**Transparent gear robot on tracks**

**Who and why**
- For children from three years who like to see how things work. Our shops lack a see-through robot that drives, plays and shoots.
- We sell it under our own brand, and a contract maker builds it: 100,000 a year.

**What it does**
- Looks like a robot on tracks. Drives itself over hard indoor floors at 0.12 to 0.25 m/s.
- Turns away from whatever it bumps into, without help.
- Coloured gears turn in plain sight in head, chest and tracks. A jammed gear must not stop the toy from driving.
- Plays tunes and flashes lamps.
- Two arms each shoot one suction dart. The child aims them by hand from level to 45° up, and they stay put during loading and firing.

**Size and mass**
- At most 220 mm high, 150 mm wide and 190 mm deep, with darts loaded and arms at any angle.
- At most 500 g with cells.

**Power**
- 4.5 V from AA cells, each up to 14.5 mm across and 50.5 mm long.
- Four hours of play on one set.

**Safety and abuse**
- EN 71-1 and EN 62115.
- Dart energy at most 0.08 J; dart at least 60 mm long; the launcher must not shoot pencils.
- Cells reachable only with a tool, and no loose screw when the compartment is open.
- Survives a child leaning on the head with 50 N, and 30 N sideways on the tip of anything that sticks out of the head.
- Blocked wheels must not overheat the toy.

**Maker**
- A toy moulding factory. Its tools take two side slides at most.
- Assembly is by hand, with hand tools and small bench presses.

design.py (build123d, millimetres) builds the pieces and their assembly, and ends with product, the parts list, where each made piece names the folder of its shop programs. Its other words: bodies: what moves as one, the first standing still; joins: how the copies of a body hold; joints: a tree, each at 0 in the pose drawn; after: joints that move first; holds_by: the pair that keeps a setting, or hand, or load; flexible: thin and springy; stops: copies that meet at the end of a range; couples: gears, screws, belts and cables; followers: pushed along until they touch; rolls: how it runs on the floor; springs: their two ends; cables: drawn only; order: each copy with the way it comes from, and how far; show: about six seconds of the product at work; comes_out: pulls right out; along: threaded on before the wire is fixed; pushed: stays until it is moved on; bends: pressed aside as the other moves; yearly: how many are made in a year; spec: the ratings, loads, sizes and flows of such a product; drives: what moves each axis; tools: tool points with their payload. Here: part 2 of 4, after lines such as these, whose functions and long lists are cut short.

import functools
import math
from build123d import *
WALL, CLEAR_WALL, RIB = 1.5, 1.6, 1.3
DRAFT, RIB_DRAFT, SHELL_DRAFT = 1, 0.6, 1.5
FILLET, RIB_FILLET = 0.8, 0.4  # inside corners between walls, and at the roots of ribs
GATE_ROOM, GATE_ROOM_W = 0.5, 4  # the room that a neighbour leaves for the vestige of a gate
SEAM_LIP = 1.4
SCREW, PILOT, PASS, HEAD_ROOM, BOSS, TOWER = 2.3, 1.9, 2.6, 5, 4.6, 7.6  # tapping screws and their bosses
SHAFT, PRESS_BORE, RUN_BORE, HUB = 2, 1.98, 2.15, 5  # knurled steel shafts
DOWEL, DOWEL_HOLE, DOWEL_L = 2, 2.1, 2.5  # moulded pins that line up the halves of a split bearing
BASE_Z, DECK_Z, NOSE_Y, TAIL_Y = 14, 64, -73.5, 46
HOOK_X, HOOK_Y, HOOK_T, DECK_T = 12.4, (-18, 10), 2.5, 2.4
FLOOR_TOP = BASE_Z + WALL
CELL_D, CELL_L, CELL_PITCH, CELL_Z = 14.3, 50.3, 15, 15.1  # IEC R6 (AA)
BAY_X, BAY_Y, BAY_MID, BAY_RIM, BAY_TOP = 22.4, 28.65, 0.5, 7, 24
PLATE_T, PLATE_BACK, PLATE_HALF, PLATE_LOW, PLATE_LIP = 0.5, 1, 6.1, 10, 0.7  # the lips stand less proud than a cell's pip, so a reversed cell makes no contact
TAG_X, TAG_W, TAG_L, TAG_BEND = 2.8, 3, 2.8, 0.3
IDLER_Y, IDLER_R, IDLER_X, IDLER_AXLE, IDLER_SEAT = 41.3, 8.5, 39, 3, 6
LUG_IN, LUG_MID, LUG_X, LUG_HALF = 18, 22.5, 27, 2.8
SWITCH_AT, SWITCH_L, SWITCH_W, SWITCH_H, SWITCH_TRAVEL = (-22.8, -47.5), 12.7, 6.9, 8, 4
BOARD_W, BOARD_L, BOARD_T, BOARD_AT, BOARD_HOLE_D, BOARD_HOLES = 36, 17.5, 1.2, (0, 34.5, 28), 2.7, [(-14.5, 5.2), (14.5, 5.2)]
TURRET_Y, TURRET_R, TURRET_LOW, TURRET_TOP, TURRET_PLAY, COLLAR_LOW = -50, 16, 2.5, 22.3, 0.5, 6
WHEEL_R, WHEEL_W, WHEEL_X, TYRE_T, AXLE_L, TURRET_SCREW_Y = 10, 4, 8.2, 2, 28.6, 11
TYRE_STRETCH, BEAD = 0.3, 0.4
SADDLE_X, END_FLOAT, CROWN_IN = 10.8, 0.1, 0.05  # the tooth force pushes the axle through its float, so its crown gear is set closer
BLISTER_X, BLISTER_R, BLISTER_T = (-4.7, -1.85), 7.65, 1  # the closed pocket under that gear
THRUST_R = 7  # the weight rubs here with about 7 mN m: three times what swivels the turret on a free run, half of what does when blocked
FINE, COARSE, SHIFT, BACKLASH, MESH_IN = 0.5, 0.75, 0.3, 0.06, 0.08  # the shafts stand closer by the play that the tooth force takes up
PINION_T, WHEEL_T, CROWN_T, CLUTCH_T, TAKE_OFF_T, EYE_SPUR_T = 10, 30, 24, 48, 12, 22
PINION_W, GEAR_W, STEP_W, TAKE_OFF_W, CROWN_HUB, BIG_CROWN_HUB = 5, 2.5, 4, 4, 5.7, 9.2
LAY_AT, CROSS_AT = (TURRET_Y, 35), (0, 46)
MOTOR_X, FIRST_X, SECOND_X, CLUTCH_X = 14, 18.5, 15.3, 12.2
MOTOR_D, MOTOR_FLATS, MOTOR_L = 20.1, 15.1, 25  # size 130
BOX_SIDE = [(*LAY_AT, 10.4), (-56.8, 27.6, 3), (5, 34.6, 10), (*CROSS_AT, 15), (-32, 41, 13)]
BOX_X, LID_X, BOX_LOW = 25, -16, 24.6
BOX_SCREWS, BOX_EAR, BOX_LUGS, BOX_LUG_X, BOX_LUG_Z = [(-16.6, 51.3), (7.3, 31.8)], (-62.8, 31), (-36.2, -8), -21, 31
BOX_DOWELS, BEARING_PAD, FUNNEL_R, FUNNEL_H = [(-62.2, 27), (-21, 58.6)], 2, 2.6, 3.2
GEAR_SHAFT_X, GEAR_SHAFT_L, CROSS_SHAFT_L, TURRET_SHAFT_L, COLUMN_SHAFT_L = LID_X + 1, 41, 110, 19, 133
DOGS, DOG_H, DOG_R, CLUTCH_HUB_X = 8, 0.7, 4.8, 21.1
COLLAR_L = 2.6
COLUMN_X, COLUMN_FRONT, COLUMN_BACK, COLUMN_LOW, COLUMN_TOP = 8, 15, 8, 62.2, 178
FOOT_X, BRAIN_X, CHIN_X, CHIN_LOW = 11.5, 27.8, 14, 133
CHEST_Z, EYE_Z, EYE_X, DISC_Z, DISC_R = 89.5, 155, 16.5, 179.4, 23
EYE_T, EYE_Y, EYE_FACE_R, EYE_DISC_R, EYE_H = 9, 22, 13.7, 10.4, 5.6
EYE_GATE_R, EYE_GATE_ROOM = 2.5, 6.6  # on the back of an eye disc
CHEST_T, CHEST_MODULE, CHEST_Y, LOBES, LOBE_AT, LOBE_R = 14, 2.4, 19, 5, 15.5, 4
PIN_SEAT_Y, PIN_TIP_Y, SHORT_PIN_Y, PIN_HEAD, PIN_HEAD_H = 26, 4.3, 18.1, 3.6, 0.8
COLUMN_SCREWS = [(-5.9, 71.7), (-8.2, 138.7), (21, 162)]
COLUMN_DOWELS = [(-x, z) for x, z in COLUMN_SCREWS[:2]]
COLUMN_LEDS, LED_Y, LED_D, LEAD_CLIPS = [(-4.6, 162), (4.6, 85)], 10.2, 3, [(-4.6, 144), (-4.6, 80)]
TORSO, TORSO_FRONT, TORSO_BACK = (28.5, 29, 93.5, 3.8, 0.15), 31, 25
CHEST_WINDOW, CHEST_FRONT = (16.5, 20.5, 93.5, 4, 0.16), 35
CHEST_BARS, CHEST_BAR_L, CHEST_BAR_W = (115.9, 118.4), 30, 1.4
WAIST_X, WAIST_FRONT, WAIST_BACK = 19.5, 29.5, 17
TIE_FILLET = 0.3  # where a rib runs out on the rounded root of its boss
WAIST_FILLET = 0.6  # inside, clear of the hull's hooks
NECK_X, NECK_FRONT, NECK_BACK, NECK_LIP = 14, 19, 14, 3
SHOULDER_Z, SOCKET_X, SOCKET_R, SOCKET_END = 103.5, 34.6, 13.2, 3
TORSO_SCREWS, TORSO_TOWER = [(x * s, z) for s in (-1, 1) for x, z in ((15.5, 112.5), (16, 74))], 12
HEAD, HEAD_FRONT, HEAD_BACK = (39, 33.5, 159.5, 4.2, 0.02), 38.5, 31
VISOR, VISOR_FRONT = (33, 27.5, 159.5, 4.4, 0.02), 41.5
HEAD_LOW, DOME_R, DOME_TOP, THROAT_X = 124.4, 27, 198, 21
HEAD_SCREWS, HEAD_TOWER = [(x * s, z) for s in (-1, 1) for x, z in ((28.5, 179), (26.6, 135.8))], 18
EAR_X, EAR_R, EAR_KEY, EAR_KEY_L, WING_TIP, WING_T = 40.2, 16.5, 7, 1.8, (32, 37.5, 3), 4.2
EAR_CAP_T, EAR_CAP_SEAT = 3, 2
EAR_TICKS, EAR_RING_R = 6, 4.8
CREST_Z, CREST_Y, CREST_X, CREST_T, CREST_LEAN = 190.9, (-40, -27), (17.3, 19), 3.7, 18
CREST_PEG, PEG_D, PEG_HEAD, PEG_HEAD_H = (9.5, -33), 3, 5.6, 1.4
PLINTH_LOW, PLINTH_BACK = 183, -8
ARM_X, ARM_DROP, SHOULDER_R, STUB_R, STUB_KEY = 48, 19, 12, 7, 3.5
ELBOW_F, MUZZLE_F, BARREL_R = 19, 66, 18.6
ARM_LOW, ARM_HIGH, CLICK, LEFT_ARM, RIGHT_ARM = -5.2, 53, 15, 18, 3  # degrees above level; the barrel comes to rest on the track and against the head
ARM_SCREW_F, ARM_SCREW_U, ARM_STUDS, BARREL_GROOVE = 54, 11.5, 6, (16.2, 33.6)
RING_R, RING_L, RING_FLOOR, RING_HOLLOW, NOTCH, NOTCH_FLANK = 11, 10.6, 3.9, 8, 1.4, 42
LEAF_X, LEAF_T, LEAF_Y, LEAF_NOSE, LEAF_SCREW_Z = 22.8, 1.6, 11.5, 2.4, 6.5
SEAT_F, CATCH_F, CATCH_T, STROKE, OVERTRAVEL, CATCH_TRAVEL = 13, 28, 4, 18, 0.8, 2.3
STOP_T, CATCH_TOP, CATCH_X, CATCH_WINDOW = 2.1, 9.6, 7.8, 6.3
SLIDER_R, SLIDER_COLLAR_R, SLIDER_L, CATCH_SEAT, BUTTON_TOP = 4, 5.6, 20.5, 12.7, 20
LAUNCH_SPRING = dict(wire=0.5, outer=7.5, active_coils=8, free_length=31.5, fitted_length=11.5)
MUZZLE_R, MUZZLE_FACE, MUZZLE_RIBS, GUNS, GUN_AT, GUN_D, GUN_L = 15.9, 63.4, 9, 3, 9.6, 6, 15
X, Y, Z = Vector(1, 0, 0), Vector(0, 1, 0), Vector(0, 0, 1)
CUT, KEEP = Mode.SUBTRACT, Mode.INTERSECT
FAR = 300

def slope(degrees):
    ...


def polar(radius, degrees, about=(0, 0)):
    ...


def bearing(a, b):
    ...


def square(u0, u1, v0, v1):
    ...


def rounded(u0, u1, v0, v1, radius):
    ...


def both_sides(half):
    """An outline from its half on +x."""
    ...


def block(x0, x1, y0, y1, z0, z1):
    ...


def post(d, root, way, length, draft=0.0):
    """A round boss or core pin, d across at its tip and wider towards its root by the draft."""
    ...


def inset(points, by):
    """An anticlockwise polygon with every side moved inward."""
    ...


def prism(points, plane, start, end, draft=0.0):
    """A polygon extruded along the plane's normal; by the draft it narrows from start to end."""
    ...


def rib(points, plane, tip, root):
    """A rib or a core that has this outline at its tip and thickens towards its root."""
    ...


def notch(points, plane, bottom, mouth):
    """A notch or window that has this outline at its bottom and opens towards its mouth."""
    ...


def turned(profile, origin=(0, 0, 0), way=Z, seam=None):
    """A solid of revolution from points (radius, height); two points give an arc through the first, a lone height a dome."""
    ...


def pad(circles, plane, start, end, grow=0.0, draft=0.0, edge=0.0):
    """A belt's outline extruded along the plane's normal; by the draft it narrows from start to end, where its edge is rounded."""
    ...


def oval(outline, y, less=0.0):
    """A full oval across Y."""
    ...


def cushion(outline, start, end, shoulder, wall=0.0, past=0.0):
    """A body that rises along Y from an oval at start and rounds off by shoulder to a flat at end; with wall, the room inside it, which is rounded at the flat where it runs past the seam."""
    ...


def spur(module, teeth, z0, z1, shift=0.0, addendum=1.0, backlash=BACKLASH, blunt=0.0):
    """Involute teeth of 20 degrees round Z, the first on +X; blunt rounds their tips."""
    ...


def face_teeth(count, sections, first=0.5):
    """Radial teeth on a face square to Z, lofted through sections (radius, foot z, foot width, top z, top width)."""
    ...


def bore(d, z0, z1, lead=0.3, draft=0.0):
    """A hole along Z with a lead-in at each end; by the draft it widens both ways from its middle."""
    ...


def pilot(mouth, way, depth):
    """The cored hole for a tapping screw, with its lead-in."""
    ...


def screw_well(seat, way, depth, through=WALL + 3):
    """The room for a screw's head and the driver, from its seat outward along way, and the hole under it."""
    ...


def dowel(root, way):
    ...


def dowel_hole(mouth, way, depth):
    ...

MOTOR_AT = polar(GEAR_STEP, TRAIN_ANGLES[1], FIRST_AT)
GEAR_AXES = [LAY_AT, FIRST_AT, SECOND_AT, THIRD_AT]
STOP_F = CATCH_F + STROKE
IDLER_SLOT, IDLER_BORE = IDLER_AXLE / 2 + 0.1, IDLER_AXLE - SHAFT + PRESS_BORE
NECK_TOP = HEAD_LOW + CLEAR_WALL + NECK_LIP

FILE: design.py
def contact_outline(bridge):
    """The flat blank, with its tag still straight."""
    low, high, half, x = PLATE_LOW - CELL_Z, BAY_TOP - WALL - CELL_Z, PLATE_HALF + bridge * CELL_PITCH / 2, 0 if bridge else TAG_X
    tip = TAG_KNEE + math.pi / 2 * (TAG_BEND + PLATE_T / 2) + TAG_L - TAG_BEND
    return [(-half, low), (half, low), (half, high), (x + TAG_W / 2, high), (x + TAG_W / 2, tip), (x - TAG_W / 2, tip), (x - TAG_W / 2, high), (-half, high)]


CONTACT_CORNER, CONTACT_HOLE, CONTACT_HOLE_Y = 0.4, 1.5, 4.9
TAG_KNEE = BAY_TOP - PLATE_T - TAG_BEND - CELL_Z


def contact(bridge, bent=True):
    with BuildPart() as plate:
        with BuildSketch() as blank:
            Polygon(*contact_outline(bridge), align=None)
            fillet(blank.vertices(), CONTACT_CORNER)
            with Locations((0, CONTACT_HOLE_Y)):
                Circle(CONTACT_HOLE / 2, mode=CUT)
        extrude(amount=PLATE_T)
        if bent:  # the tag is bent over on the bay's roof
            x, r = 0 if bridge else TAG_X, TAG_BEND + PLATE_T
            add(block(-FAR, FAR, TAG_KNEE, FAR, -1, 1), mode=CUT)
            add(turned(square(TAG_BEND, r, -TAG_W / 2, TAG_W / 2), (x, TAG_KNEE, r), X) & block(-FAR, FAR, TAG_KNEE, FAR, -1, r))
            add(block(x - TAG_W / 2, x + TAG_W / 2, TAG_KNEE + TAG_BEND, TAG_KNEE + r, r, PLATE_T + TAG_L))
    return plate.part


def make_bridge_contact():
    return contact(True)


def make_end_contact():
    return contact(False)


def make_idler():
    half, hub, inner = 2.5, IDLER_AXLE / 2 + WALL, LUG_X + 0.3 - IDLER_X
    with BuildPart() as idler:
        add(turned([(0, inner), (hub, inner), (hub + 0.1, -0.9), (IDLER_R - 2, -0.9), (IDLER_R - 1.9, -half), (IDLER_R - 0.6, -half), ((IDLER_R, 0), (IDLER_R - 0.6, half)), (IDLER_R - 1.9, half), (IDLER_R - 2, 0.9), (hub + 0.1, 0.9), (hub, half), (0, half)]))
        r, middle = IDLER_BORE / 2, (inner + half) / 2
        add(turned([(0, inner), (r + 0.35, inner), (r + 0.05, inner + 0.3), (r, middle - IDLER_SEAT / 2), (r, middle + IDLER_SEAT / 2), (r + 0.05, half - 0.3), (r + 0.35, half), (0, half)]), mode=CUT)
    return idler.part


def make_sound_board():
    with BuildPart() as board:
        with BuildSketch():
            RectangleRounded(BOARD_W, BOARD_L, 1)
            with Locations(BOARD_HOLES):
                Circle(BOARD_HOLE_D / 2, mode=CUT)
        extrude(amount=BOARD_T)
    return board.part


# ---------------------------------------------------------------- turret and gearbox

def axle_notch():
    return post(RUN_BORE, (3 - TURRET_R, 0, WHEEL_R), X, 2 * TURRET_R - 6)


def axle_saddles(root):
    return [rib(square(s * SADDLE_X, s * (SADDLE_X + WALL), -3, 3), Plane.XY, WHEEL_R, root) for s in (-1, 1)]


def turret_wells():
    return [screw_well((0, s * TURRET_SCREW_Y, TURRET_LOW + 2), -Z, 3, WHEEL_R - TURRET_LOW - 3) for s in (-1, 1)]


@functools.cache
def make_turret_drum():
    roof = TURRET_TOP - 1.5
    with BuildPart() as drum:
        add(turned([(TURRET_R - 1.5, WHEEL_R), (TURRET_R, WHEEL_R), (TURRET_R - 0.2, TURRET_TOP - 0.8), (TURRET_R - 1, TURRET_TOP), (THRUST_R - 0.6, TURRET_TOP), (THRUST_R - 1, TURRET_TOP - 0.3), (0, TURRET_TOP - 0.3), (0, roof - 2.1), (HUB / 2, roof - 2.1), (HUB / 2, roof), (TURRET_R - 1.7, roof)]))
        fillet(drum.edges().filter_by(GeomType.CIRCLE).filter_by_position(Axis.Z, roof - 0.1, roof + 0.1).sort_by(SortBy.RADIUS)[-1], FILLET)
        add(axle_saddles(roof + 0.3))
        add([post(BOSS, (0, s * TURRET_SCREW_Y, roof), -Z, roof - WHEEL_R + 1, RIB_DRAFT) for s in (-1, 1)])
        add([rib(square(-1, 1, s * (TURRET_SCREW_Y + 1.6), s * (TURRET_R - 1)), Plane.XY, WHEEL_R, roof) for s in (-1, 1)])
        add([pilot((0, s * TURRET_SCREW_Y, WHEEL_R - 1), Z, roof - WHEEL_R + 1) for s in (-1, 1)], mode=CUT)
        add([axle_notch(), bore(RUN_BORE, roof - 2.1, TURRET_TOP - 0.3)], mode=CUT)
    return drum.part


@functools.cache
def make_turret_cap():
    floor, (x0, x1) = TURRET_LOW + 1.5, BLISTER_X
    round_axle = lambda r: post(2 * r, (-TURRET_R, 0, WHEEL_R), X, TURRET_R)
    with BuildPart() as cap:
        add(turned([(0, TURRET_LOW), (TURRET_R - 1.7, TURRET_LOW), ((TURRET_R - 0.55, TURRET_LOW + 0.5), (TURRET_R - 0.1, floor + 0.2)), (TURRET_R, WHEEL_R), (TURRET_R - 1.5, WHEEL_R), (TURRET_R - 1.6, floor), (0, floor)]))
        add(axle_saddles(floor - 0.3))
        for s in (-1, 1):  # towers whose sockets take the drum's bosses, and the slots for the wheels
            add(pad([(0, s * TURRET_SCREW_Y, TOWER / 2 - 0.2), (0, s * (TURRET_SCREW_Y + 0.9), TOWER / 2 - 0.2)], Plane.XY, floor, WHEEL_R, draft=RIB_DRAFT))
            add(turned([(0, -1), (BOSS / 2 + 0.03, -1), (BOSS / 2 + 0.04, -0.3), (BOSS / 2 + 0.3, 0), (0, 0)], (0, s * TURRET_SCREW_Y, WHEEL_R)), mode=CUT)
            add(block(s * (WHEEL_X - WHEEL_W / 2 - 0.5), s * (WHEEL_X + WHEEL_W / 2 + 0.4), -8.7, 8.7, 0, floor + 0.1), mode=CUT)
        # a blister under the crown gear, and a wall between it and the tyre
        add(round_axle(BLISTER_R + BLISTER_T) & block(x0 - BLISTER_T, x1 + BLISTER_T, -TURRET_R, TURRET_R, 0, floor))
        add(prism(square(x0 - BLISTER_T, x0, -BLISTER_R, BLISTER_R), Plane.XY, floor, WHEEL_R - HUB / 2 - 0.5, RIB_DRAFT))
        add(round_axle(BLISTER_R) & block(x0, x1, -TURRET_R, TURRET_R, 0, floor), mode=CUT)
        add([*turret_wells(), axle_notch()], mode=CUT)
    return cap.part


def wheel(hole):
    half, rim, end = WHEEL_W / 2, WHEEL_R - TYRE_T, SADDLE_X - END_FLOAT - WHEEL_X
    with BuildPart() as part:
        add(turned([(0, -half), (HUB / 2, -half), (HUB / 2, -0.8), (rim - 1.4, -0.8), (rim - 1.4, -half), (rim - 0.3, -half), (rim, -half + 0.4), (rim, -0.8), (rim + BEAD, 0), (rim, 0.8), (rim, half - 0.4), (rim - 0.3, half), (rim - 1.4, half), (rim - 1.4, 0.8), (HUB / 2, 0.8), (HUB / 2, end), (0, end)]))
        add(bore(hole, -half, end), mode=CUT)
    return part.part


def make_driven_wheel():
    return wheel(PRESS_BORE)


def make_free_wheel():
    return wheel(RUN_BORE)


def make_tyre():
    half, seat = WHEEL_W / 2, WHEEL_R - TYRE_T - TYRE_STRETCH  # stretched over the bead of the rim
    with BuildPart() as tyre:
        add(turned([(seat, -half), (WHEEL_R - 0.7, -half), ((WHEEL_R, 0), (WHEEL_R - 0.7, half)), (seat, half), (seat, 0.8), (seat + BEAD, 0), (seat, -0.8)]))
    return tyre.part


def make_pinion():
    with BuildPart() as pinion:
        add(spur(FINE, PINION_T, 0, PINION_W, SHIFT))
        add(bore(PRESS_BORE, 0, PINION_W, 0.2), mode=CUT)
    return pinion.part


def make_lay_wheel():
    with BuildPart() as gear:
        add(spur(FINE, WHEEL_T, 0, GEAR_W, -SHIFT))
        add(post(HUB, (0, 0, 0), -Z, 2))
        add(bore(PRESS_BORE, -2, GEAR_W), mode=CUT)
    return gear.part


def make_step_gear():
    with BuildPart() as gear:
        add([spur(FINE, WHEEL_T, 0, GEAR_W, -SHIFT), spur(FINE, PINION_T, -STEP_W, 0, SHIFT)])
        add(bore(PRESS_BORE, -STEP_W, GEAR_W, 0.2), mode=CUT)
    return gear.part


def crown_root(module, pinion_teeth):
    return module * (pinion_teeth / 2 + SHIFT + 1.25)


def crown(module, pinion_teeth, hub_end, disc):
    """A face gear whose origin is where its pinion's axis crosses its own; a gap lies on +X."""
    involute = lambda angle: math.tan(angle) - angle
    pitch, root, sections = module * pinion_teeth / 2, crown_root(module, pinion_teeth), []
    radii = [module * (CROWN_T / 2 + k) for k in (-0.2, 1, 2.5)]
    for r in radii:
        rolling = r * pinion_teeth / CROWN_T
        pressure = math.acos(pitch * math.cos(math.radians(20)) / rolling)
        pinion_tooth = 2 * rolling * (module * (math.pi / 4 + SHIFT * slope(20)) / pitch + involute(math.radians(20)) - involute(pressure))
        width = lambda depth: 2 * math.pi * r / CROWN_T - pinion_tooth - 1.5 * BACKLASH + 2 * (depth - rolling) * math.tan(pressure)
        top = max(root - 2.15 * module, rolling - (width(rolling) - 0.55 * module) / 2 / math.tan(pressure))
        sections.append((r, -root - 0.1, min(width(root), 2 * math.pi * r / CROWN_T - 0.7 * module), -top, width(top)))
    with BuildPart() as gear:
        add(turned([(0, -hub_end), (HUB / 2, -hub_end), (HUB / 2, -root - disc), (radii[-1] + 0.1, -root - disc), (radii[-1] + 0.1, -root), (HUB / 2 - 0.2, -root), (HUB / 2 - 0.2, -root + 2 * module), (0, -root + 2 * module)]))
        add(face_teeth(CROWN_T, sections))
        add(bore(PRESS_BORE, -hub_end, -root + 2 * module), mode=CUT)
    return gear.part


def make_small_crown():
    return crown(FINE, PINION_T, CROWN_HUB, 1.2)


def make_big_crown():
    return crown(COARSE, TAKE_OFF_T, BIG_CROWN_HUB, WALL)


def make_take_off_pinion():
    with BuildPart() as pinion:
        add(spur(COARSE, TAKE_OFF_T, 0, TAKE_OFF_W, SHIFT))
        add(bore(PRESS_BORE, 0, TAKE_OFF_W), mode=CUT)
    return pinion.part


def dogs(foot, way, first):
    """The clutch's face teeth: they ride over each other at about 3 mN m."""
    return face_teeth(DOGS, [(r, foot - way * 0.05, 2 * r * slope(180 / DOGS) * 0.7, foot + way * DOG_H, 2 * r * slope(180 / DOGS) * 0.26) for r in (2.6, DOG_R - 0.3)], first)


def make_clutch_wheel():
    with BuildPart() as gear:
        add([spur(FINE, CLUTCH_T, 0, GEAR_W, -SHIFT), post(2 * DOG_R, (0, 0, GEAR_W), Z, 1)])
        add(dogs(GEAR_W + 1, 1, 0))
        add(bore(RUN_BORE, 0, GEAR_W + 1), mode=CUT)
    return gear.part


def make_clutch_hub():
    face, end = GEAR_W + 1 + DOG_H, CLUTCH_HUB_X - CLUTCH_X
    with BuildPart() as hub:
        add([post(2 * DOG_R, (0, 0, face), Z, 1.8), post(HUB, (0, 0, face + 1.8), Z, end - face - 1.8)])
        add(dogs(face, -1, 0.5))
        add(bore(PRESS_BORE, face, end), mode=CUT)
    return hub.part


def make_collar():
    with BuildPart() as collar:
        add(post(HUB, (0, 0, 0), Z, COLLAR_L))
        add(bore(PRESS_BORE, 0, COLLAR_L), mode=CUT)
    return collar.part


POINT = 0.25  # the lead-in on every shaft


def shaft_profile(length, headed=False, d=SHAFT):
    r = d / 2
    end = [(r, length), (PIN_HEAD / 2, length), (PIN_HEAD / 2, length + PIN_HEAD_H - 0.3), (PIN_HEAD / 2 - 0.4, length + PIN_HEAD_H), (0, length + PIN_HEAD_H)] if headed else [(r, length - POINT), (r - POINT, length), (0, length)]
    return [(0, 0), (r - POINT, 0), (r, POINT), *end]


def shaft(length, headed=False, d=SHAFT):
    """Steel wire, knurled where a gear or wheel is pressed on; the press's nest sets each one's depth from the shaft's end."""
    with BuildPart() as part:
        add(turned(shaft_profile(length, headed, d)))
    return part.part


IDLER_AXLE_L, LONG_PIN_L, SHORT_PIN_L = 2 * IDLER_X + 4, PIN_SEAT_Y - PIN_TIP_Y, SHORT_PIN_Y - PIN_TIP_Y


def make_gear_shaft():
    return shaft(GEAR_SHAFT_L)


def make_cross_shaft():
    return shaft(CROSS_SHAFT_L)


def make_turret_shaft():
    return shaft(TURRET_SHAFT_L)


def make_wheel_axle():
    return shaft(AXLE_L)


def make_idler_axle():
    return shaft(IDLER_AXLE_L, d=IDLER_AXLE)


def make_column_shaft():
    return shaft(COLUMN_SHAFT_L)


def make_chest_pin():
    return shaft(LONG_PIN_L, True)


def make_eye_pin():
    return shaft(LONG_PIN_L, True)


def make_short_pin():
    return shaft(SHORT_PIN_L, True)


def box_body(end, wall=0.0):
    return pad(BOX_SIDE, Plane.YZ, 0, end - math.copysign(wall, end), -wall, RIB_DRAFT, 2 - wall)


def box_openings():
    """The turret shaft's bearing and the opening for the column's crown gear, half in each half of the box."""
    return [post(RUN_BORE, (0, TURRET_Y, 20), Z, 8), post(2 * FOOT_X + 0.2, (0, 0, CROSS_AT[1] + 5), Z, 15)]


def box_half(end):
    s, (my, mz) = math.copysign(1, end), MOTOR_AT
    inner, stop = end - s * WALL, MOTOR_X if end > 0 else MOTOR_X - MOTOR_L - 0.1
    with BuildPart() as half:
        add(box_body(end))
        add(post(2 * THRUST_R + 1.2, (0, TURRET_Y, BOX_LOW + 0.8), -Z, 4, 3) & prism(square(-FAR, FAR, TURRET_TOP + 0.05, FAR), Plane.YZ, 0, end, RIB_DRAFT))  # stands on the turret
        add(pad([(*BOX_EAR, BOSS / 2 + 0.3), (BOX_EAR[0] + 3, BOX_EAR[1] + 1, BOSS / 2 + 0.3)], Plane.YZ, 0, 8 if end > 0 else -WALL, draft=RIB_DRAFT))
        add([pad([(*at, BOSS / 2), (*polar(3, bearing(at, MOTOR_AT), at), BOSS / 2 + 0.5)], Plane.YZ, 0, DOWEL_L + 0.5 if end > 0 else -WALL, draft=RIB_DRAFT) for at in BOX_DOWELS])
        add(box_body(end, WALL), mode=CUT)
        add(box_openings(), mode=CUT)
        # the motor's cradle
        cradle = [rib(square(my + y - 0.55, my + y + 0.55, mz + way * 8, mz + way * 17), Plane.YZ, 0, end) & box_body(end, WALL / 2) for y in (-3.5, 3.5) for way in (-1, 1)]
        add([piece - post(MOTOR_D + 0.05, (0, my, mz), X * s, abs(stop), RIB_DRAFT) for piece in cradle])
        fillet(half.edges(Select.NEW).filter_by(lambda e: abs(e.center().X) > 1), RIB_FILLET)
        add(post(4.4, (inner, *CROSS_AT), X * -s, 2.2))
        add(turned([(0, -2), (RUN_BORE / 2, -2), (RUN_BORE / 2, 1.8), (RUN_BORE / 2 + 0.4, 2.2), (0, 2.2)], (inner, *CROSS_AT), X * -s), mode=CUT)
        if end > 0:
            for at in GEAR_AXES:  # deep bearings, in which the loose shafts stand upright until the lid is on
                add([post(4.4, (inner, *at), -X, 2.2, DRAFT), post(4.4, (end, *at), X, BEARING_PAD, DRAFT)])
                add(turned([(0, -0.6 - BEARING_PAD), (RUN_BORE / 2 - 0.02, -0.6 - BEARING_PAD), (RUN_BORE / 2 + 0.03, 1.8), (RUN_BORE / 2 + 0.4, 2.2), (0, 2.2)], (inner, *at), -X), mode=CUT)
            add([dowel_hole((0, *at), X, DOWEL_L + 0.5) for at in BOX_DOWELS], mode=CUT)
            add([post(BOSS, (inner, *at), -X, inner + 1, RIB_DRAFT) for at in BOX_SCREWS])
            add([pilot((-1, *at), X, 9) for at in BOX_SCREWS] + [pilot((0, *BOX_EAR), X, 8)], mode=CUT)
            add([post(2, (end, *at), -X, end - 9.2, RIB_DRAFT) for at in BOX_SCREWS], mode=CUT)
        else:
            add([rib(square(my + way * (MOTOR_FLATS / 2 + 0.07), my + way * 10.5, mz + z - 0.55, mz + z + 0.55), Plane.YZ, -1, inner - 0.3) for z in (-5.4, 5.4) for way in (-1, 1)])  # against the motor's flats
            add([rib(square(my + way * (MOTOR_FLATS / 2 + 0.07), my + way * 10.5, mz + way * 3, mz + way * 5.4), Plane.YZ, inner + FUNNEL_H, inner - 0.3) for way in (-1, 1)])
            for at in GEAR_AXES:  # bearings with funnels that gather the shafts' ends
                add(post(2 * FUNNEL_R + 1.4, (inner, *at), X, FUNNEL_H, DRAFT))
                add(turned([(0, -0.6), (RUN_BORE / 2, -0.6), (RUN_BORE / 2, 1.4), (FUNNEL_R, FUNNEL_H), (0, FUNNEL_H)], (inner, *at), X), mode=CUT)
            add([dowel((0, *at), X) for at in BOX_DOWELS])
            add([post(BOSS + 0.4, (inner, *at), X, -inner - 1, RIB_DRAFT) for at in BOX_SCREWS])
            add([post(PASS, (end, *at), X, -end, RIB_DRAFT) for at in [*BOX_SCREWS, BOX_EAR]], mode=CUT)
            add([post(3, (end, my, mz + z), X, WALL) for z in (-6.6, 6.6)], mode=CUT)  # the motor's leads
            for y in BOX_LUGS:
                add(prism(square(y - 3.6, y + 3.6, BOX_LUG_Z, BOX_LUG_Z + 2), Plane.YZ, end + 0.5, BOX_LUG_X - 3, RIB_DRAFT))
                add(pad([(BOX_LUG_X - 5, y, PASS / 2), (BOX_LUG_X, y, PASS / 2)], Plane.XY, BOX_LUG_Z - 1, BOX_LUG_Z + 3), mode=CUT)
            add(prism(square(SWITCH_AT[1] - 3, SWITCH_AT[1] + 3, FLOOR_TOP + SWITCH_H - 0.15, BOX_LOW + 1.2), Plane.YZ, -HUB / 2, SWITCH_AT[0] + 1.5, RIB_DRAFT))  # holds the switch down
    return half.part


@functools.cache
def make_gearbox_case():
    return box_half(BOX_X)


@functools.cache
def make_gearbox_lid():
    return box_half(LID_X)


# ---------------------------------------------------------------- column and display gears; way is 1 for a front half and -1 for a rear one

def column_bodies(way, wall=0.0, edge=0.0):
    depth, corner = (COLUMN_FRONT if way > 0 else COLUMN_BACK) - wall, 2.5 + edge / 2
    outlines = [
        rounded(-COLUMN_X, COLUMN_X, COLUMN_LOW, COLUMN_TOP, corner),
        rounded(-FOOT_X, FOOT_X, DECK_Z + CLEAR_WALL + 0.1, 77, corner),
        rounded(-13.6, 13.6, CHEST_Z - 13.6, CHEST_Z + 13.6, 13),
        rounded(-CHIN_X, CHIN_X, CHIN_LOW, EYE_Z, 4),
        rounded(-BRAIN_X, BRAIN_X, EYE_Z - 13.6, EYE_Z + 13.6, 8),
    ]
    return [pad(outline, Plane.XZ, 0, way * depth, -wall, DRAFT, edge) for outline in outlines]


def column_bearings():
    return post(RUN_BORE, (0, 0, 50), Z, 140)


def leaf_screws():
    return [SHOULDER_Z + s * LEAF_SCREW_Z for s in (-1, 1)]


def column_half(way):
    depth = COLUMN_FRONT if way > 0 else COLUMN_BACK
    out, inner = Y * -way, depth - WALL
    side = block(-FAR, FAR, 0, -way * FAR, 0, FAR)
    with BuildPart() as half:
        add(column_bodies(way))
        add(prism(square(-FOOT_X, FOOT_X, COLUMN_LOW + 0.05, DECK_Z - 0.1), Plane.XZ, 0, way * depth, DRAFT))  # fills the hole in the deck
        low = CROSS_AT[1] + BIG_CROWN_HUB + 0.2
        add([post(HUB, (0, 0, COLUMN_LOW + 1), -Z, COLUMN_LOW + 1 - low, DRAFT) & side, post(HUB, (0, 0, COLUMN_TOP - 1), Z, DISC_Z - COLUMN_TOP + 0.7) & side])
        add(column_bodies(way, WALL, FILLET), mode=CUT)
        for top in (CHEST_Z - 8 - TAKE_OFF_W - 0.15, 120, EYE_Z - 13):  # shelves that carry the shaft
            add(rib(square(-2.6, 2.6, top - 1.1, top), Plane.XZ, 0, way * (inner + 0.3)))
        add(column_bearings(), mode=CUT)
        if way > 0:
            for x, z, back, front in ((0, CHEST_Z, BIG_CROWN_HUB + 0.2, CHEST_Y - 0.2), (0, EYE_Z, inner, SHORT_PIN_Y - 0.1), (-EYE_X, EYE_Z, inner, EYE_Y - 0.2), (EYE_X, EYE_Z, inner, EYE_Y - 0.2)):
                add(post(HUB + 0.4, (x, -depth, z), out, front - depth, DRAFT))
                if back < inner:
                    add(post(HUB, (x, -inner, z), Y, inner - back, DRAFT))
                add(bore(RUN_BORE, back, front).moved(Plane.XZ.location * Pos(x, z)), mode=CUT)
            add([post(BOSS, (x, -inner, z), Y, inner + 1, RIB_DRAFT) for x, z in COLUMN_SCREWS])
            add([pilot((x, 1, z), -Y, inner + 1) for x, z in COLUMN_SCREWS], mode=CUT)
            add([piece for x, z in COLUMN_DOWELS for piece in (post(DOWEL + 1, (x, -inner, z), Y, inner, RIB_DRAFT), dowel((x, 0, z), Y))])
        else:  # screws, the seat of the detent leaf, lamp holders and lead clips
            add([post(BOSS + 0.4, (x, inner, z), -Y, inner - 1, RIB_DRAFT) for x, z in COLUMN_SCREWS])
            add([post(PASS, (x, 0, z), Y, depth, RIB_DRAFT) for x, z in COLUMN_SCREWS], mode=CUT)
            add([post(BOSS, (x, inner, z), -Y, inner, RIB_DRAFT) for x, z in COLUMN_DOWELS])
            add([dowel_hole((x, 0, z), Y, inner) for x, z in COLUMN_DOWELS], mode=CUT)
            add(rib(square(-RIB / 2, RIB / 2, *leaf_screws()), Plane.XZ, -LEAF_Y, -depth))
            for z in leaf_screws():
                add([post(BOSS, (0, inner, z), -Y, inner - 2.8, DRAFT), post(BOSS + 0.6, (0, depth, z), Y, LEAF_Y - depth, DRAFT)])
                add(pilot((0, LEAF_Y, z), -Y, LEAF_Y - 4), mode=CUT)
            for x, z in COLUMN_LEDS + LEAD_CLIPS:
                add(rib(square(x - 2.9, x + 2.9, z + 1, z + 2.4), Plane.XZ, -LED_Y - 1.6, -depth + 0.3))
                add(pad([(x, LED_Y - 0.6 * ((x, z) in LEAD_CLIPS), LED_D / 2 + 0.03), (x, LED_Y + 4, LED_D / 2 + 0.03)], Plane.XY, z, z + 3), mode=CUT)
    return half.part


@functools.cache
def make_column_front():
    return column_half(1)


@functools.cache
def make_column_back():
    return column_half(-1)


def make_eye_spur():
    with BuildPart() as gear:
        add([spur(COARSE, EYE_SPUR_T, 1, 4), post(HUB, (0, 0, GATE_ROOM), Z, 1 - GATE_ROOM)])
        add(bore(PRESS_BORE, GATE_ROOM, 4), mode=CUT)
    return gear.part


def make_eye_gear():
    seat = PIN_SEAT_Y - EYE_Y
    with BuildPart() as gear:
        add(spur(2 * EYE_X / EYE_T, EYE_T, 0, 3, addendum=0.6, backlash=0.5, blunt=0.8))
        add(turned([(0, 3), (EYE_FACE_R - 0.5, 3), (EYE_FACE_R - 0.55, EYE_H - 0.6), (EYE_FACE_R - 1.1, EYE_H), (EYE_DISC_R + 0.1, EYE_H), (EYE_DISC_R + 0.1, EYE_H - 0.6), (0, EYE_H - 0.6)]))
        add(turned([(3, 0), (11.4, 0), (11.3, EYE_H - 2.2), (3.1, EYE_H - 2.2)]), mode=CUT)  # cored from behind
        add([bore(PRESS_BORE, 0, seat), post(PIN_HEAD + 0.4, (0, 0, seat), Z, 2)], mode=CUT)
        add(post(EYE_GATE_ROOM, (0, 0, EYE_H - 0.6 - GATE_ROOM), Z, 1), mode=CUT)  # under the disc's gate
    return gear.part


def make_eye_disc():
    with BuildPart() as disc:
        add(turned([(0, 0), (EYE_DISC_R, 0), (EYE_DISC_R, 1), 1.8]))
    return disc.part


def make_chest_gear():
    with BuildPart() as gear:
        add([spur(CHEST_MODULE, CHEST_T, 0, 2.4, addendum=0.7, backlash=0.4, blunt=0.7), post(HUB + 1, (0, 0, 2.4), Z, 1)])
        add(turned([(12.9, 2.4), (14.3, 2.4), (14.1, 3), (13.1, 3)]))  # raised rim
        with BuildSketch():
            for k in range(LOBES):
                SlotArc(Edge.make_three_point_arc(*[Vector(*polar(11, k * 360 / LOBES + turn)) for turn in (-17, 0, 17)]), 3.4)
        extrude(amount=3, mode=CUT)
        add(bore(PRESS_BORE, 0, 3.4), mode=CUT)
    return gear.part


def make_chest_star():
    seat = PIN_SEAT_Y - CHEST_Y - 3.4
    with BuildPart() as star:
        with BuildSketch():
            Circle(10)
            with PolarLocations(LOBE_AT, LOBES):
                Circle(LOBE_R)
            with PolarLocations(11, LOBES):
                Rectangle(4, 4)
            with PolarLocations(10.2, 3 * LOBES):  # small teeth between the arms
                Circle(1.1)
        extrude(amount=2)
        add(turned([(0, 2), (7.4, 2), (7.2, 3.4), (6, 3.4), (5.8, 2.6), (3.6, 2.6), (3.4, seat + PIN_HEAD_H), (2, seat + PIN_HEAD_H), (2, seat), (0, seat)]))
        for k in range(LOBES):
            add([post(1.3, (*polar(2.1, k * 360 / LOBES + turn, polar(LOBE_AT, k * 360 / LOBES)), 0), Z, 2) for turn in range(0, 360, 72)], mode=CUT)
        add(bore(PRESS_BORE, 0, seat), mode=CUT)
    return star.part


def make_crown_disc():
    with BuildPart() as disc:
        add(turned([(0, 0), (HUB / 2 + 0.3, 0), (HUB / 2 + 0.3, 2.4), (DISC_R - 1.5, 2.4), (DISC_R - 1.4, 0), (DISC_R, 0), (DISC_R - 0.1, 3.2), (DISC_R - 1, 4), (0, 4)]))
        with PolarLocations(14, 8):  # windows that let the lamp flicker
            Cylinder(2.8, 10, mode=CUT)
        add(bore(PRESS_BORE, 0, 4), mode=CUT)
    return disc.part


# ---------------------------------------------------------------- torso and head

def side_sockets(z, radius, inner, end, wall):
    """A round socket on each side; its end has draft both ways from the seam."""
    r, tip, low = radius - wall, end - wall, end - wall - 20 * slope(RIB_DRAFT)
    ends = prism([(-low, -20), (low, -20), (tip, 0), (low, 20), (-low, 20), (-tip, 0)], Plane.XY, 0, FAR)
    return [turned([(0, inner), (r, inner), (r, tip - 0.5), (r - 1, tip + 0.5), (0, tip + 0.5)], (0, 0, z), X * s, Z) & ends for s in (-1, 1)]


def coved(room, way, radius=FILLET):
    """A box-shaped room in a shell, rounded everywhere but at the seam."""
    return room.fillet(radius, room.edges().filter_by(lambda e: e.center().Y * way < 0))


def torso_bodies(way, wall=0.0, past=0.0):
    front = way > 0
    slab = lambda half, z0, z1, depth: prism(inset(square(-half, half, z0, z1), wall - past * slope(DRAFT)), Plane.XZ, -way * past, way * (depth - wall), DRAFT)
    bodies = [cushion(TORSO, 0, -TORSO_FRONT if front else TORSO_BACK, 4.5 if front else 8, wall, past)]
    waist, neck = slab(WAIST_X, DECK_Z, DECK_Z + 16, WAIST_FRONT if front else WAIST_BACK), slab(NECK_X, 112, NECK_TOP, NECK_FRONT if front else NECK_BACK)
    bodies += [coved(waist, way, WAIST_FILLET), coved(neck, way)] if past else [waist, neck]
    bodies += side_sockets(SHOULDER_Z, SOCKET_R, 20, SOCKET_X - wall * (SOCKET_END / CLEAR_WALL - 1), wall)
    if front:
        bodies.append(cushion(CHEST_WINDOW, -TORSO_FRONT + 4, -CHEST_FRONT, 3, wall))
    return bodies

def torso_openings(way):
    """Notches in the seam: for the arms' stubs, the column, its leads and the hull's hooks."""
    seam_notch = lambda x0, x1, z0, z1, depth: notch(square(x0, x1, z0, z1), Plane.XZ, way * depth, -way * 3)
    across_sockets = seam_notch(-SOCKET_X - 1, SOCKET_X + 1, SHOULDER_Z - SOCKET_R, SHOULDER_Z + SOCKET_R, SOCKET_R)
    cuts = [post(2 * STUB_R + 0.3, (s * (SOCKET_X - 4), 0, SHOULDER_Z), X * s, 8) & across_sockets for s in (-1, 1)]
    depth = COLUMN_FRONT + 0.2 if way > 0 else COLUMN_BACK + 0.1
    half = COLUMN_X + 0.2 - depth * slope(DRAFT)
    for z0, z1 in ((DECK_Z - 2, DECK_Z + 3), (HEAD_LOW, NECK_TOP + 2)):
        cuts.append(seam_notch(-half, half, z0, z1, depth))
        if way < 0:
            cuts.append(seam_notch(-6.5, 6.5, z0, z1, LED_Y + 0.6))
    reach = (-HOOK_Y[0] if way > 0 else HOOK_Y[1]) + 0.2
    return cuts + [seam_notch(s * (HOOK_X - 0.15), s * (HOOK_X + HOOK_T + 0.15), DECK_Z - 2, DECK_Z + 3, reach) for s in (-1, 1)]


def seam_lips(outline, zones, way):
    """The tongue on a rear shell, or the room for it in a front one; zones are (from x outward, low z, high z)."""
    play = 0.2 if way > 0 else 0
    plug = Solid.extrude(Face(oval(outline, 0, 1 - play / 2)), -Y * (SEAM_LIP + play))
    return [plug & block(s * (x - play), s * FAR, -5, 5, low - play, high + play) for x, low, high in zones for s in (-1, 1)]


def screw_posts(places, past, body):
    """Bosses in a front shell; each stops short of the seam, in the socket of its tower."""
    return [post(BOSS, (x, -45, z), Y, 45 - past, RIB_DRAFT) & body for x, z in places]


def tie(x, z, tip, root, body):
    """A rib from a boss or tower outward, through the body's wall."""
    return rib(square(2, 12, -0.7, 0.7), Plane((x, 0, z), x_dir=(x, 0, z - body.center().Z), z_dir=Y), tip, root)


def wall_tie(x, z, tip, root, body):
    return tie(x, z, tip, root, body) & body


def tower(x, z, past):
    """A tower in a rear shell, from the wall to the seam."""
    return post(TOWER + 2 * (past + 1) * slope(RIB_DRAFT), (x, 35, z), -Y, 35, RIB_DRAFT)


def tower_tips(places, past):
    """The towers' ends, which reach past the seam."""
    return [post(TOWER, (x, 0, z), -Y, past + 1, RIB_DRAFT) for x, z in places]


def tied_tower(x, z, past, body):
    """A rib, rounded into the tower, ties it to the wall."""
    trunk, web = tower(x, z, past), tie(x, z, 1, 35, body)
    tied = trunk + web
    return tied.fillet(RIB_FILLET, new_edges(trunk, web, combined=tied).filter_by(lambda e: e.length > 30)) & body


def tower_wells(places, past):
    return [screw_well((x, WALL - past, z), Y, 60, WALL) for x, z in places]


def tower_sockets(places, past):
    return [post(BOSS + 0.2, (x, -past - 1, z), Y, 1, 10) for x, z in places]


def torso_half(way):
    middle, waist, *_ = torso_bodies(way, CLEAR_WALL / 2)
    with BuildPart() as half:
        add(torso_bodies(way))
        add(block(-FAR, FAR, 0, way * FAR, 0, FAR), mode=CUT)
        depth = NECK_FRONT if way > 0 else NECK_BACK
        for low, high in ((HEAD_LOW - 4.4, HEAD_LOW - 0.2), (HEAD_LOW + CLEAR_WALL + 0.15, NECK_TOP - 0.05)):  # a shoulder and a lip that hold the head
            add([prism(square(s * (NECK_X - 1.5), s * (NECK_X + NECK_LIP), low, high), Plane.XZ, 0, way * (depth - 2), DRAFT) for s in (-1, 1)])
        add([prism(square(s * (THROAT_X - CLEAR_WALL), s * THROAT_X, HEAD_LOW - 5.4, HEAD_LOW), Plane.XZ, 0, way * (depth - 2), RIB_DRAFT) for s in (-1, 1)])  # rails that the head's walls stand on
        if way > 0:  # two bars over the chest's window
            raised = cushion(TORSO, -0.8, -TORSO_FRONT - 0.8, 4.5)
            add([pad([(s * (CHEST_BAR_L - CHEST_BAR_W) / 2, z, CHEST_BAR_W / 2 + 0.1) for s in (-1, 1)], Plane.XZ, TORSO_FRONT - 8, TORSO_FRONT + 1, draft=DRAFT) & raised for z in CHEST_BARS])
        add(seam_lips(TORSO, [(20, 81, 89)], way), mode=CUT if way > 0 else Mode.ADD)
        for room in torso_bodies(way, CLEAR_WALL, 3):
            add(room, mode=CUT)
        add(torso_openings(way), mode=CUT)
        if way > 0:
            add(screw_posts(TORSO_SCREWS, TORSO_TOWER, middle + waist))
            fillet(half.edges(Select.NEW).filter_by(lambda e: e.center().Z > SHOULDER_Z), FILLET)
            add([wall_tie(x, z, -TORSO_TOWER - 1.3, -35, middle + waist) for x, z in TORSO_SCREWS])
            add([pilot((x, -TORSO_TOWER, z), -Y, 16.5) for x, z in TORSO_SCREWS], mode=CUT)
        else:
            add([tied_tower(x, z, TORSO_TOWER, middle) for x, z in TORSO_SCREWS] + tower_tips(TORSO_SCREWS, TORSO_TOWER))
            add(tower_wells(TORSO_SCREWS, TORSO_TOWER) + tower_sockets(TORSO_SCREWS, TORSO_TOWER), mode=CUT)
    return half.part


@functools.cache
def make_torso_front():
    return torso_half(1)


@functools.cache
def make_torso_back():
    return torso_half(-1)


def brow(y):
    """The height of the slope that the crest lies on."""
    return CREST_Z + (y - CREST_Y[0]) * slope(CREST_LEAN)


def plinth(wall):
    """The clear seat of the crest, which runs back into the dome."""
    (front, back), (narrow, wide) = CREST_Y, CREST_X
    rise, front = (PLINTH_BACK - back) * slope(SHELL_DRAFT), front - 0.2
    plan = both_sides([(narrow + 0.2, front), (wide + 0.2, back), (wide + 0.2 + rise, PLINTH_BACK + wall)])
    side = [(front - 4, PLINTH_LOW - 4), (PLINTH_BACK + 4, PLINTH_LOW - 4), (PLINTH_BACK + 4, brow(back) + rise), (back, brow(back)), (front - 4, brow(front - 4))]
    return prism(inset(plan, wall), Plane.XY, PLINTH_LOW - wall, DOME_TOP) & prism(inset(side, wall), Plane.YZ, -DOME_R, DOME_R)


def head_bodies(way, wall=0.0, past=0.0):
    front = way > 0
    bodies = [cushion(HEAD, 0, -HEAD_FRONT if front else HEAD_BACK, 3.5 if front else 6, wall, past)]
    throat = prism(inset(square(-THROAT_X, THROAT_X, HEAD_LOW, HEAD_LOW + 14), wall - past * slope(DRAFT)), Plane.XZ, -way * past, way * ((NECK_FRONT if front else NECK_BACK) + 7 - wall), DRAFT)
    bodies.append(coved(throat, way) if past else throat)
    bodies.append(turned([(0, 182), (DOME_R + 0.6 - wall, 182), (DOME_R - 0.6 - wall, DOME_TOP - 4.6 - wall * 0.6), ((DOME_R - 1.8 - wall * 0.7, DOME_TOP - 3.2 - wall * 0.8), (DOME_R - 4 - wall * 0.3, DOME_TOP - 2.4 - wall)), DOME_TOP - wall], seam=X))
    bodies += side_sockets(HEAD[2], EAR_R, 30, EAR_X, wall)
    if front:
        bodies += [plinth(wall), cushion(VISOR, -HEAD_FRONT + 3, -VISOR_FRONT, 2.2, wall)]
    return bodies


def head_openings(way):
    """Notches in the seam for the neck and for the ears' square keys."""
    depth = (NECK_FRONT if way > 0 else NECK_BACK) + 0.2
    half = NECK_X + 0.25 - depth * slope(DRAFT)
    cuts = [notch(square(-half, half, HEAD_LOW - 2, HEAD_LOW + 3), Plane.XZ, way * depth, -way * 3)]
    return cuts + [notch(square(s * (EAR_X - 3.5), s * (EAR_X + 2), HEAD[2] - EAR_KEY - 0.15, HEAD[2] + EAR_KEY + 0.15), Plane.XZ, way * (EAR_KEY + 0.2), -way * 3) for s in (-1, 1)]


def crest_holes():
    return [post(PEG_D + 0.2, (s * CREST_PEG[0], CREST_PEG[1], CREST_Z - 2), Z, 12) for s in (-1, 1)]


def head_half(way):
    middle, *_, visor = head_bodies(way, CLEAR_WALL / 2)
    with BuildPart() as half:
        add(head_bodies(way))
        add(block(-FAR, FAR, 0, way * FAR, 0, FAR), mode=CUT)
        add(seam_lips(HEAD, [(30, HEAD_LOW, HEAD[2] - 18), (30, HEAD[2] + 18, DOME_TOP)], way), mode=CUT if way > 0 else Mode.ADD)
        for room in head_bodies(way, CLEAR_WALL, 3):
            add(room, mode=CUT)
        add(head_openings(way), mode=CUT)
        if way > 0:
            add(screw_posts(HEAD_SCREWS, HEAD_TOWER, middle + visor))
            add([pilot((x, -HEAD_TOWER, z), -Y, 18) for x, z in HEAD_SCREWS] + crest_holes(), mode=CUT)
        else:
            for x, z in HEAD_SCREWS:
                add(tower(x, z, HEAD_TOWER) & middle)
                fillet(half.edges(Select.NEW), RIB_FILLET)
                add(wall_tie(x, z, 1, 35, middle))
                fillet(half.edges(Select.NEW).filter_by(lambda e: e.length > 10), TIE_FILLET)
            add(tower_tips(HEAD_SCREWS, HEAD_TOWER))
            add(tower_wells(HEAD_SCREWS, HEAD_TOWER) + tower_sockets(HEAD_SCREWS, HEAD_TOWER), mode=CUT)
    return half.part


@functools.cache
def make_head_front():
    return head_half(1)


@functools.cache
def make_head_back():
    return head_half(-1)


def crest_body(wall):
    plan = inset(both_sides(list(zip(CREST_X, CREST_Y))), wall)
    ring = lambda points, lift: Wire.make_polygon([(x, y, brow(y) + lift) for x, y in points])
    return Solid.make_loft([ring(plan, 0), ring(inset(plan, 0.4), CREST_T - wall)], ruled=True)


def under_plinth():
    """Where each peg comes out inside the head."""
    x, y = CREST_PEG
    return [Vector(s * x, y, brow(y) - CLEAR_WALL / math.cos(math.radians(CREST_LEAN))) for s in (-1, 1)]


def peg_heads():
    r = PEG_HEAD / 2
    return [turned([(0, 0), (r, 0), (r - 0.1, PEG_HEAD_H - 0.5), (r - 0.7, PEG_HEAD_H), (0, PEG_HEAD_H)], at, Vector(0, *polar(1, CREST_LEAN - 90))) for at in under_plinth()]


def crest(proud):
    """Its whole rim and two collars lie on the plinth; the pegs reach this far into the head."""
    with BuildPart() as cap:
        add(crest_body(0))
        fillet(cap.edges().filter_by(lambda e: e.center().Z > brow(e.center().Y) + 1), 1.5)
        add(crest_body(WALL), mode=CUT)
        for at in under_plinth():
            root = Vector(at.X, at.Y, brow(at.Y) + CREST_T - WALL / 2)
            add([post(BOSS, at, Z, 8) & crest_body(WALL / 2), post(PEG_D - 2 * proud * slope(RIB_DRAFT), root, -Z, root.Z - at.Z + proud, RIB_DRAFT)])
    return cap.part


def make_crest():
    with BuildPart() as staked:
        add([crest(0.7), *peg_heads()])  # the pegs are melted over inside the head
    return staked.part


def ear_bodies(wall):
    w = wall
    ring = [] if w else [(EAR_RING_R + 0.2, 9.5), (EAR_RING_R, 10), (EAR_RING_R - 0.9, 10), (EAR_RING_R - 1.1, 9.6)]
    disc = turned([(0, 0), (EAR_R - w, 0), (EAR_R - 0.2 - w, 3.6 - w), ((EAR_R - 0.7 - w, 4.6 - w), (EAR_R - 1.8 - w, 5 - w)), (13 - w, 5.1 - w), ((11.4 - w, 7.2 - w), (8.4 - w / 2, 8.2 - w)), (7.6 - w / 2, 8.2 - w), (7 - w / 2, 9.2 - w), *ring, 9.8 - w], way=X)
    return [disc, *([] if w else [pad([(0, 0, EAR_R - 0.8), WING_TIP], Plane.YZ, 0, WING_T, draft=4, edge=1.8)])]


@functools.cache
def make_left_ear():
    along, across = Vector(*WING_TIP[:2]).normalized(), Z.cross(Vector(*WING_TIP[:2]).normalized())
    on_wing = lambda a, b: tuple(along * a + across * b)[:2]
    with BuildPart() as ear:
        add(ear_bodies(0))
        add(pad([(*on_wing(21, -1.4), 6.4), (*on_wing(44, -0.4), 1.3)], Plane.YZ, WING_T - 0.5, WING_T + 1) - post(2 * EAR_R + 1.5, (0, 0, 0), X, 9), mode=CUT)
        dimples = [on_wing(20 + 3.4 * row, 3.2 * (k - (count - 1) / 2) - 1.3 + row * 0.14) for row, count in enumerate((4, 3, 3, 2, 2, 1, 1)) for k in range(count)]
        add([post(1.2, (WING_T, *at), -X, 0.9, 25) for at in dimples], mode=CUT)
        tick = prism([(7.5, 9), (8.6, 9), (8.3, 10.3), (7.6, 11.6), (6.6, 12.4), (5.6, 12.4)], Plane.XY, -0.5, 0.5)  # ticks round the dome
        add([tick.rotate(Axis.X, k * 360 / EAR_TICKS) for k in range(EAR_TICKS)])
        add(ear_bodies(WALL), mode=CUT)
        # the key and the boss that pass through the head's seam
        key = rib(square(-EAR_KEY, EAR_KEY, -EAR_KEY, EAR_KEY), Plane.YZ, -EAR_KEY_L, 9) - prism(inset(square(-EAR_KEY, EAR_KEY, -EAR_KEY, EAR_KEY), 1.2), Plane.YZ, -EAR_KEY_L, 9, RIB_DRAFT)
        add([key & (ear_bodies(WALL / 2)[0] + block(-3, 0, -9, 9, -9, 9)), post(BOSS, (8.6, 0, 0), -X, 8.6 + EAR_KEY_L, RIB_DRAFT)])
        add(pilot((-EAR_KEY_L, 0, 0), X, 9.5), mode=CUT)
    return ear.part


def make_right_ear():
    with BuildPart() as ear:
        add(mirror(make_left_ear(), Plane.YZ, mode=Mode.PRIVATE))
    return ear.part


def make_ear_cap():
    r = EAR_R - CLEAR_WALL - 0.4
    with BuildPart() as cap:
        add(turned([(0, 0), (r - 2, 0), (r, 0.3), (r - 0.1, EAR_CAP_T), (r - 2.4, EAR_CAP_T), (r - 2.8, EAR_CAP_T - 0.6), (r - 4.2, EAR_CAP_T - 0.6), (r - 4.6, EAR_CAP_T), (0, EAR_CAP_T)]))
        add(screw_well((0, 0, EAR_CAP_SEAT), Z, EAR_CAP_T), mode=CUT)
    return cap.part


# ---------------------------------------------------------------- arms: the origin is on the shoulder's axis, in the seam; +x is outward on the left arm

BORE_AT = (0, 0, -ARM_DROP)
STUB_END = SOCKET_X - SOCKET_END - 0.25 - ARM_X
BARREL_WEBS = [  # from f, to f, radius of the passage, fillet at the root
    (CATCH_F - 1.4, CATCH_F - 0.3, SLIDER_COLLAR_R + 0.2, RIB_FILLET),
    (CATCH_F + CATCH_T + 0.3, CATCH_F + CATCH_T + 1.4, CATCH_WINDOW + 0.7, RIB_FILLET),
    (STOP_F + 0.05, STOP_F + STOP_T, SLIDER_R + 0.25, FILLET),
]


def arm_bodies(side, wall=0.0):
    """side is 1 for the outer shell and -1 for the inner."""
    w, neck = wall, SOCKET_X + 0.2 - ARM_X
    shoulder = [(0, 0), (SHOULDER_R - w, 0), (SHOULDER_R - 0.1 - w, 2 - w / 3), ((10.2 - w * 0.8, 5.6 - w * 0.6), (6.6 - w / 2, 7.4 - w)), (5.6 - w / 2, 7.5 - w), (5 - w / 2, 8.6 - w), (0, 9.2 - w)]
    if side < 0:
        steps = [] if w else [(SHOULDER_R - 0.75, 7.4), (SHOULDER_R - 1.1, 7.6), (SHOULDER_R - 1.15, 10), (SHOULDER_R - 1.45, 10.2)]
        shoulder = [(0, 0), (SHOULDER_R - w, 0), (SHOULDER_R - 0.1 - w, 4.4), (SHOULDER_R - 0.7 - w, 5), *steps, (SHOULDER_R - 1.5 - w, -neck - 0.6 - w), (SHOULDER_R - 2.1 - w, -neck - w), (STUB_R - w, -neck - w), (STUB_R - 0.05 - w, -STUB_END - w), (0, -STUB_END - w)]
    elbow = [(0, 0), (8 - w, 0), (7.8 - w, 8.6 - w), (7 - w, 9.4 - w), (5.6 - w / 2, 9.4 - w), (5.2 - w / 2, 10.6 - w), (0, 11 - w)]
    barrel = [(0, 10 + w), (6.5 - w / 2, 10.4 + w), (8.6 - w, 12.5 + w / 2), (9.2 - w, 22 + w), (12.2 - w, 23.4 + w), ((16.6 - w, 35), (BARREL_R - w, 52))]
    if w:
        barrel += [(BARREL_R - 0.8 - w, MUZZLE_FACE + 0.15 + (WALL - w)), (0, MUZZLE_FACE + 0.9 + (WALL - w))]
    else:
        barrel += [(BARREL_R - 0.1, 58), (BARREL_R - 0.7, 58.5), (BARREL_R - 0.7, 59.2), (BARREL_R - 0.1, 59.7), (BARREL_R - 0.5, MUZZLE_F - 1.2), ((BARREL_R - 0.9, MUZZLE_F - 0.3), (BARREL_R - 1.8, MUZZLE_F)), (0, MUZZLE_F + 1.5)]
    link = pad([(-ELBOW_F + 2, -ARM_DROP, 9.6), (-0.5, -1, 9)], Plane.YZ, 0, side * (6 - w), -w, 2, 3 - w)
    return [turned(barrel, BORE_AT, -Y, Z), turned(shoulder, way=X * side), link, turned(elbow, (0, -ELBOW_F, -ARM_DROP - 1.5), X * side)]


def arm_openings():
    """Notches in the seam for the muzzle and the button."""
    mouth = turned([(0, MUZZLE_FACE - 1), (MUZZLE_R - 1.1, MUZZLE_FACE - 1), (MUZZLE_R - 1.1, MUZZLE_F - 1), (MUZZLE_R - 0.2, MUZZLE_F + 0.4), (MUZZLE_R - 0.2, MUZZLE_F + 3), (0, MUZZLE_F + 3)], BORE_AT, -Y, Z)
    return [mouth, block(-2.7, 2.7, -CATCH_F + 0.2, -CATCH_F - CATCH_T - 0.2, 11 - ARM_DROP, 20 - ARM_DROP)]


def arm_screws():
    return [(-ARM_SCREW_F, s * ARM_SCREW_U - ARM_DROP) for s in (-1, 1)]


def arm_shell(side):
    barrel, _, *elbow = arm_bodies(side, WALL / 2)
    web = lambda f0, f1, u0, u1: prism(square(-f0, -f1, u0 - ARM_DROP, u1 - ARM_DROP), Plane.YZ, 0, side * 20, -RIB_DRAFT) & barrel
    along = lambda r, f0, f1: post(2 * r, (0, -f0, -ARM_DROP), -Y, f1 - f0)
    with BuildPart() as shell:
        add(arm_bodies(side))
        r, f = BARREL_GROOVE
        add(turned([(r + 0.3, f - 0.8), (r + 0.8, f + 0.7), (r - 0.4, f)], BORE_AT, -Y, Z), mode=CUT)
        if side > 0:  # studs round the caps of shoulder and elbow
            for centre, reach, top in (((0, 0), 8, 7.8), ((-ELBOW_F, -ARM_DROP - 1.5), 6.3, 10.1)):
                add([turned([(0, top - 2), (0.7, top - 2), (0.65, top - 0.3), (0.4, top), (0, top)], (0, *polar(reach, (k + 0.5) * 360 / ARM_STUDS, centre)), X) for k in range(ARM_STUDS)])
        add(block(0, -side * FAR, -FAR, FAR, -FAR, FAR), mode=CUT)
        for room in arm_bodies(side, WALL):
            add(room, mode=CUT)
        if side < 0:  # the floor of the stub
            fillet(shell.faces().filter_by(Plane.YZ).filter_by_position(Axis.X, STUB_END + WALL - 0.1, STUB_END + WALL + 0.1).edges(), FILLET)
        # the launcher's webs: catch guides and slider stop, rounded into the barrel; spring seat, catch seat and stop
        for f0, f1, passage, radius in BARREL_WEBS:
            add(web(f0, f1, -20, 20) - along(passage, f0 - 1, f1 + 1))
            fillet(shell.edges(Select.NEW).filter_by(lambda e: e.center().X * side > passage), radius)
        add(block(-0.85, 0.85, 1 - STOP_F, -STOP_F - STOP_T - 1, -ARM_DROP, 7.4 - ARM_DROP), mode=CUT)  # for the muzzle's key
        seat = prism(square(-SEAT_F + STOP_T, -SEAT_F - 1.6, -ARM_DROP - 5.4, -ARM_DROP + 5.4), Plane.YZ, 0, side * 12, -RIB_DRAFT)
        add((seat & (barrel + elbow)) - along(LAUNCH_SPRING["outer"] / 2 + 0.25, SEAT_F, 20))
        add(web(CATCH_F - 1, CATCH_F + CATCH_T + 1, -3.6, -2.5) - block(-CATCH_X - 0.2, CATCH_X + 0.2, 0, -FAR, -FAR, 0))
        add(web(CATCH_F - 1, CATCH_F + CATCH_T + 1, -CATCH_SEAT - 3, -CATCH_SEAT))
        add(web(CATCH_F - 1, CATCH_F + CATCH_T + 1, CATCH_TOP + 0.05, CATCH_TOP + 1.2) - block(-2.7, 2.7, -CATCH_F + 0.3, -CATCH_F - CATCH_T - 0.3, -ARM_DROP, 0))
        add(arm_openings(), mode=CUT)
        if side > 0:
            add([post(BOSS, (0, *at), -X, 1) for at in arm_screws()] + [post(BOSS, (20, *at), -X, 20, RIB_DRAFT) & barrel for at in arm_screws()])
            add(post(BOSS - 0.2, (8, 0, 0), -X, 8 - STUB_END - WALL, RIB_DRAFT))
            add([pilot((-1, *at), X, 11) for at in arm_screws()] + [pilot((STUB_END + WALL, 0, 0), X, 18)], mode=CUT)
        else:
            add([post(TOWER, (-20, *at), X, 20, RIB_DRAFT) & barrel for at in arm_screws()])
            add([screw_well((-1 - WALL, *at), -X, 20) for at in arm_screws()] + [post(BOSS + 0.15, (0, *at), -X, 1, 10) for at in arm_screws()], mode=CUT)
            add(prism([polar(STUB_KEY * math.sqrt(2), 45 + 90 * k + RIGHT_ARM) for k in range(4)], Plane.YZ, STUB_END, STUB_END - 2.6))
            add(post(PASS, (STUB_END + 3, 0, 0), -X, 6), mode=CUT)
    return shell.part


@functools.cache
def make_left_outer_arm():
    return arm_shell(1)


@functools.cache
def make_left_inner_arm():
    return arm_shell(-1)


def make_right_outer_arm():
    with BuildPart() as shell:
        add(mirror(make_left_outer_arm(), Plane.YZ, mode=Mode.PRIVATE))
    return shell.part


def make_right_inner_arm():
    with BuildPart() as shell:
        add(mirror(make_left_inner_arm(), Plane.YZ, mode=Mode.PRIVATE))
    return shell.part


def make_shoulder_ring():
    """Keyed on the arm's stub, from z = 0 inward; it is notched all round, so it fits on its square any way."""
    with BuildPart() as ring:
        with BuildSketch():
            Circle(RING_R)
            with PolarLocations(RING_R - NOTCH, 360 // CLICK):
                Polygon((0, 0), *[(NOTCH + 0.1, s * (NOTCH + 0.1) * slope(NOTCH_FLANK)) for s in (-1, 1)], align=None, mode=CUT)
        extrude(amount=RING_L, taper=-RIB_DRAFT)
        add(turned([(0, RING_FLOOR), (RING_HOLLOW - 0.2, RING_FLOOR), (RING_HOLLOW, RING_L), (0, RING_L)]), mode=CUT)
        add([block(-STUB_KEY - 0.05, STUB_KEY + 0.05, -STUB_KEY - 0.05, STUB_KEY + 0.05, 0, 2.6), post(PASS, (0, 0, 0), Z, RING_L)], mode=CUT)
    return ring.part
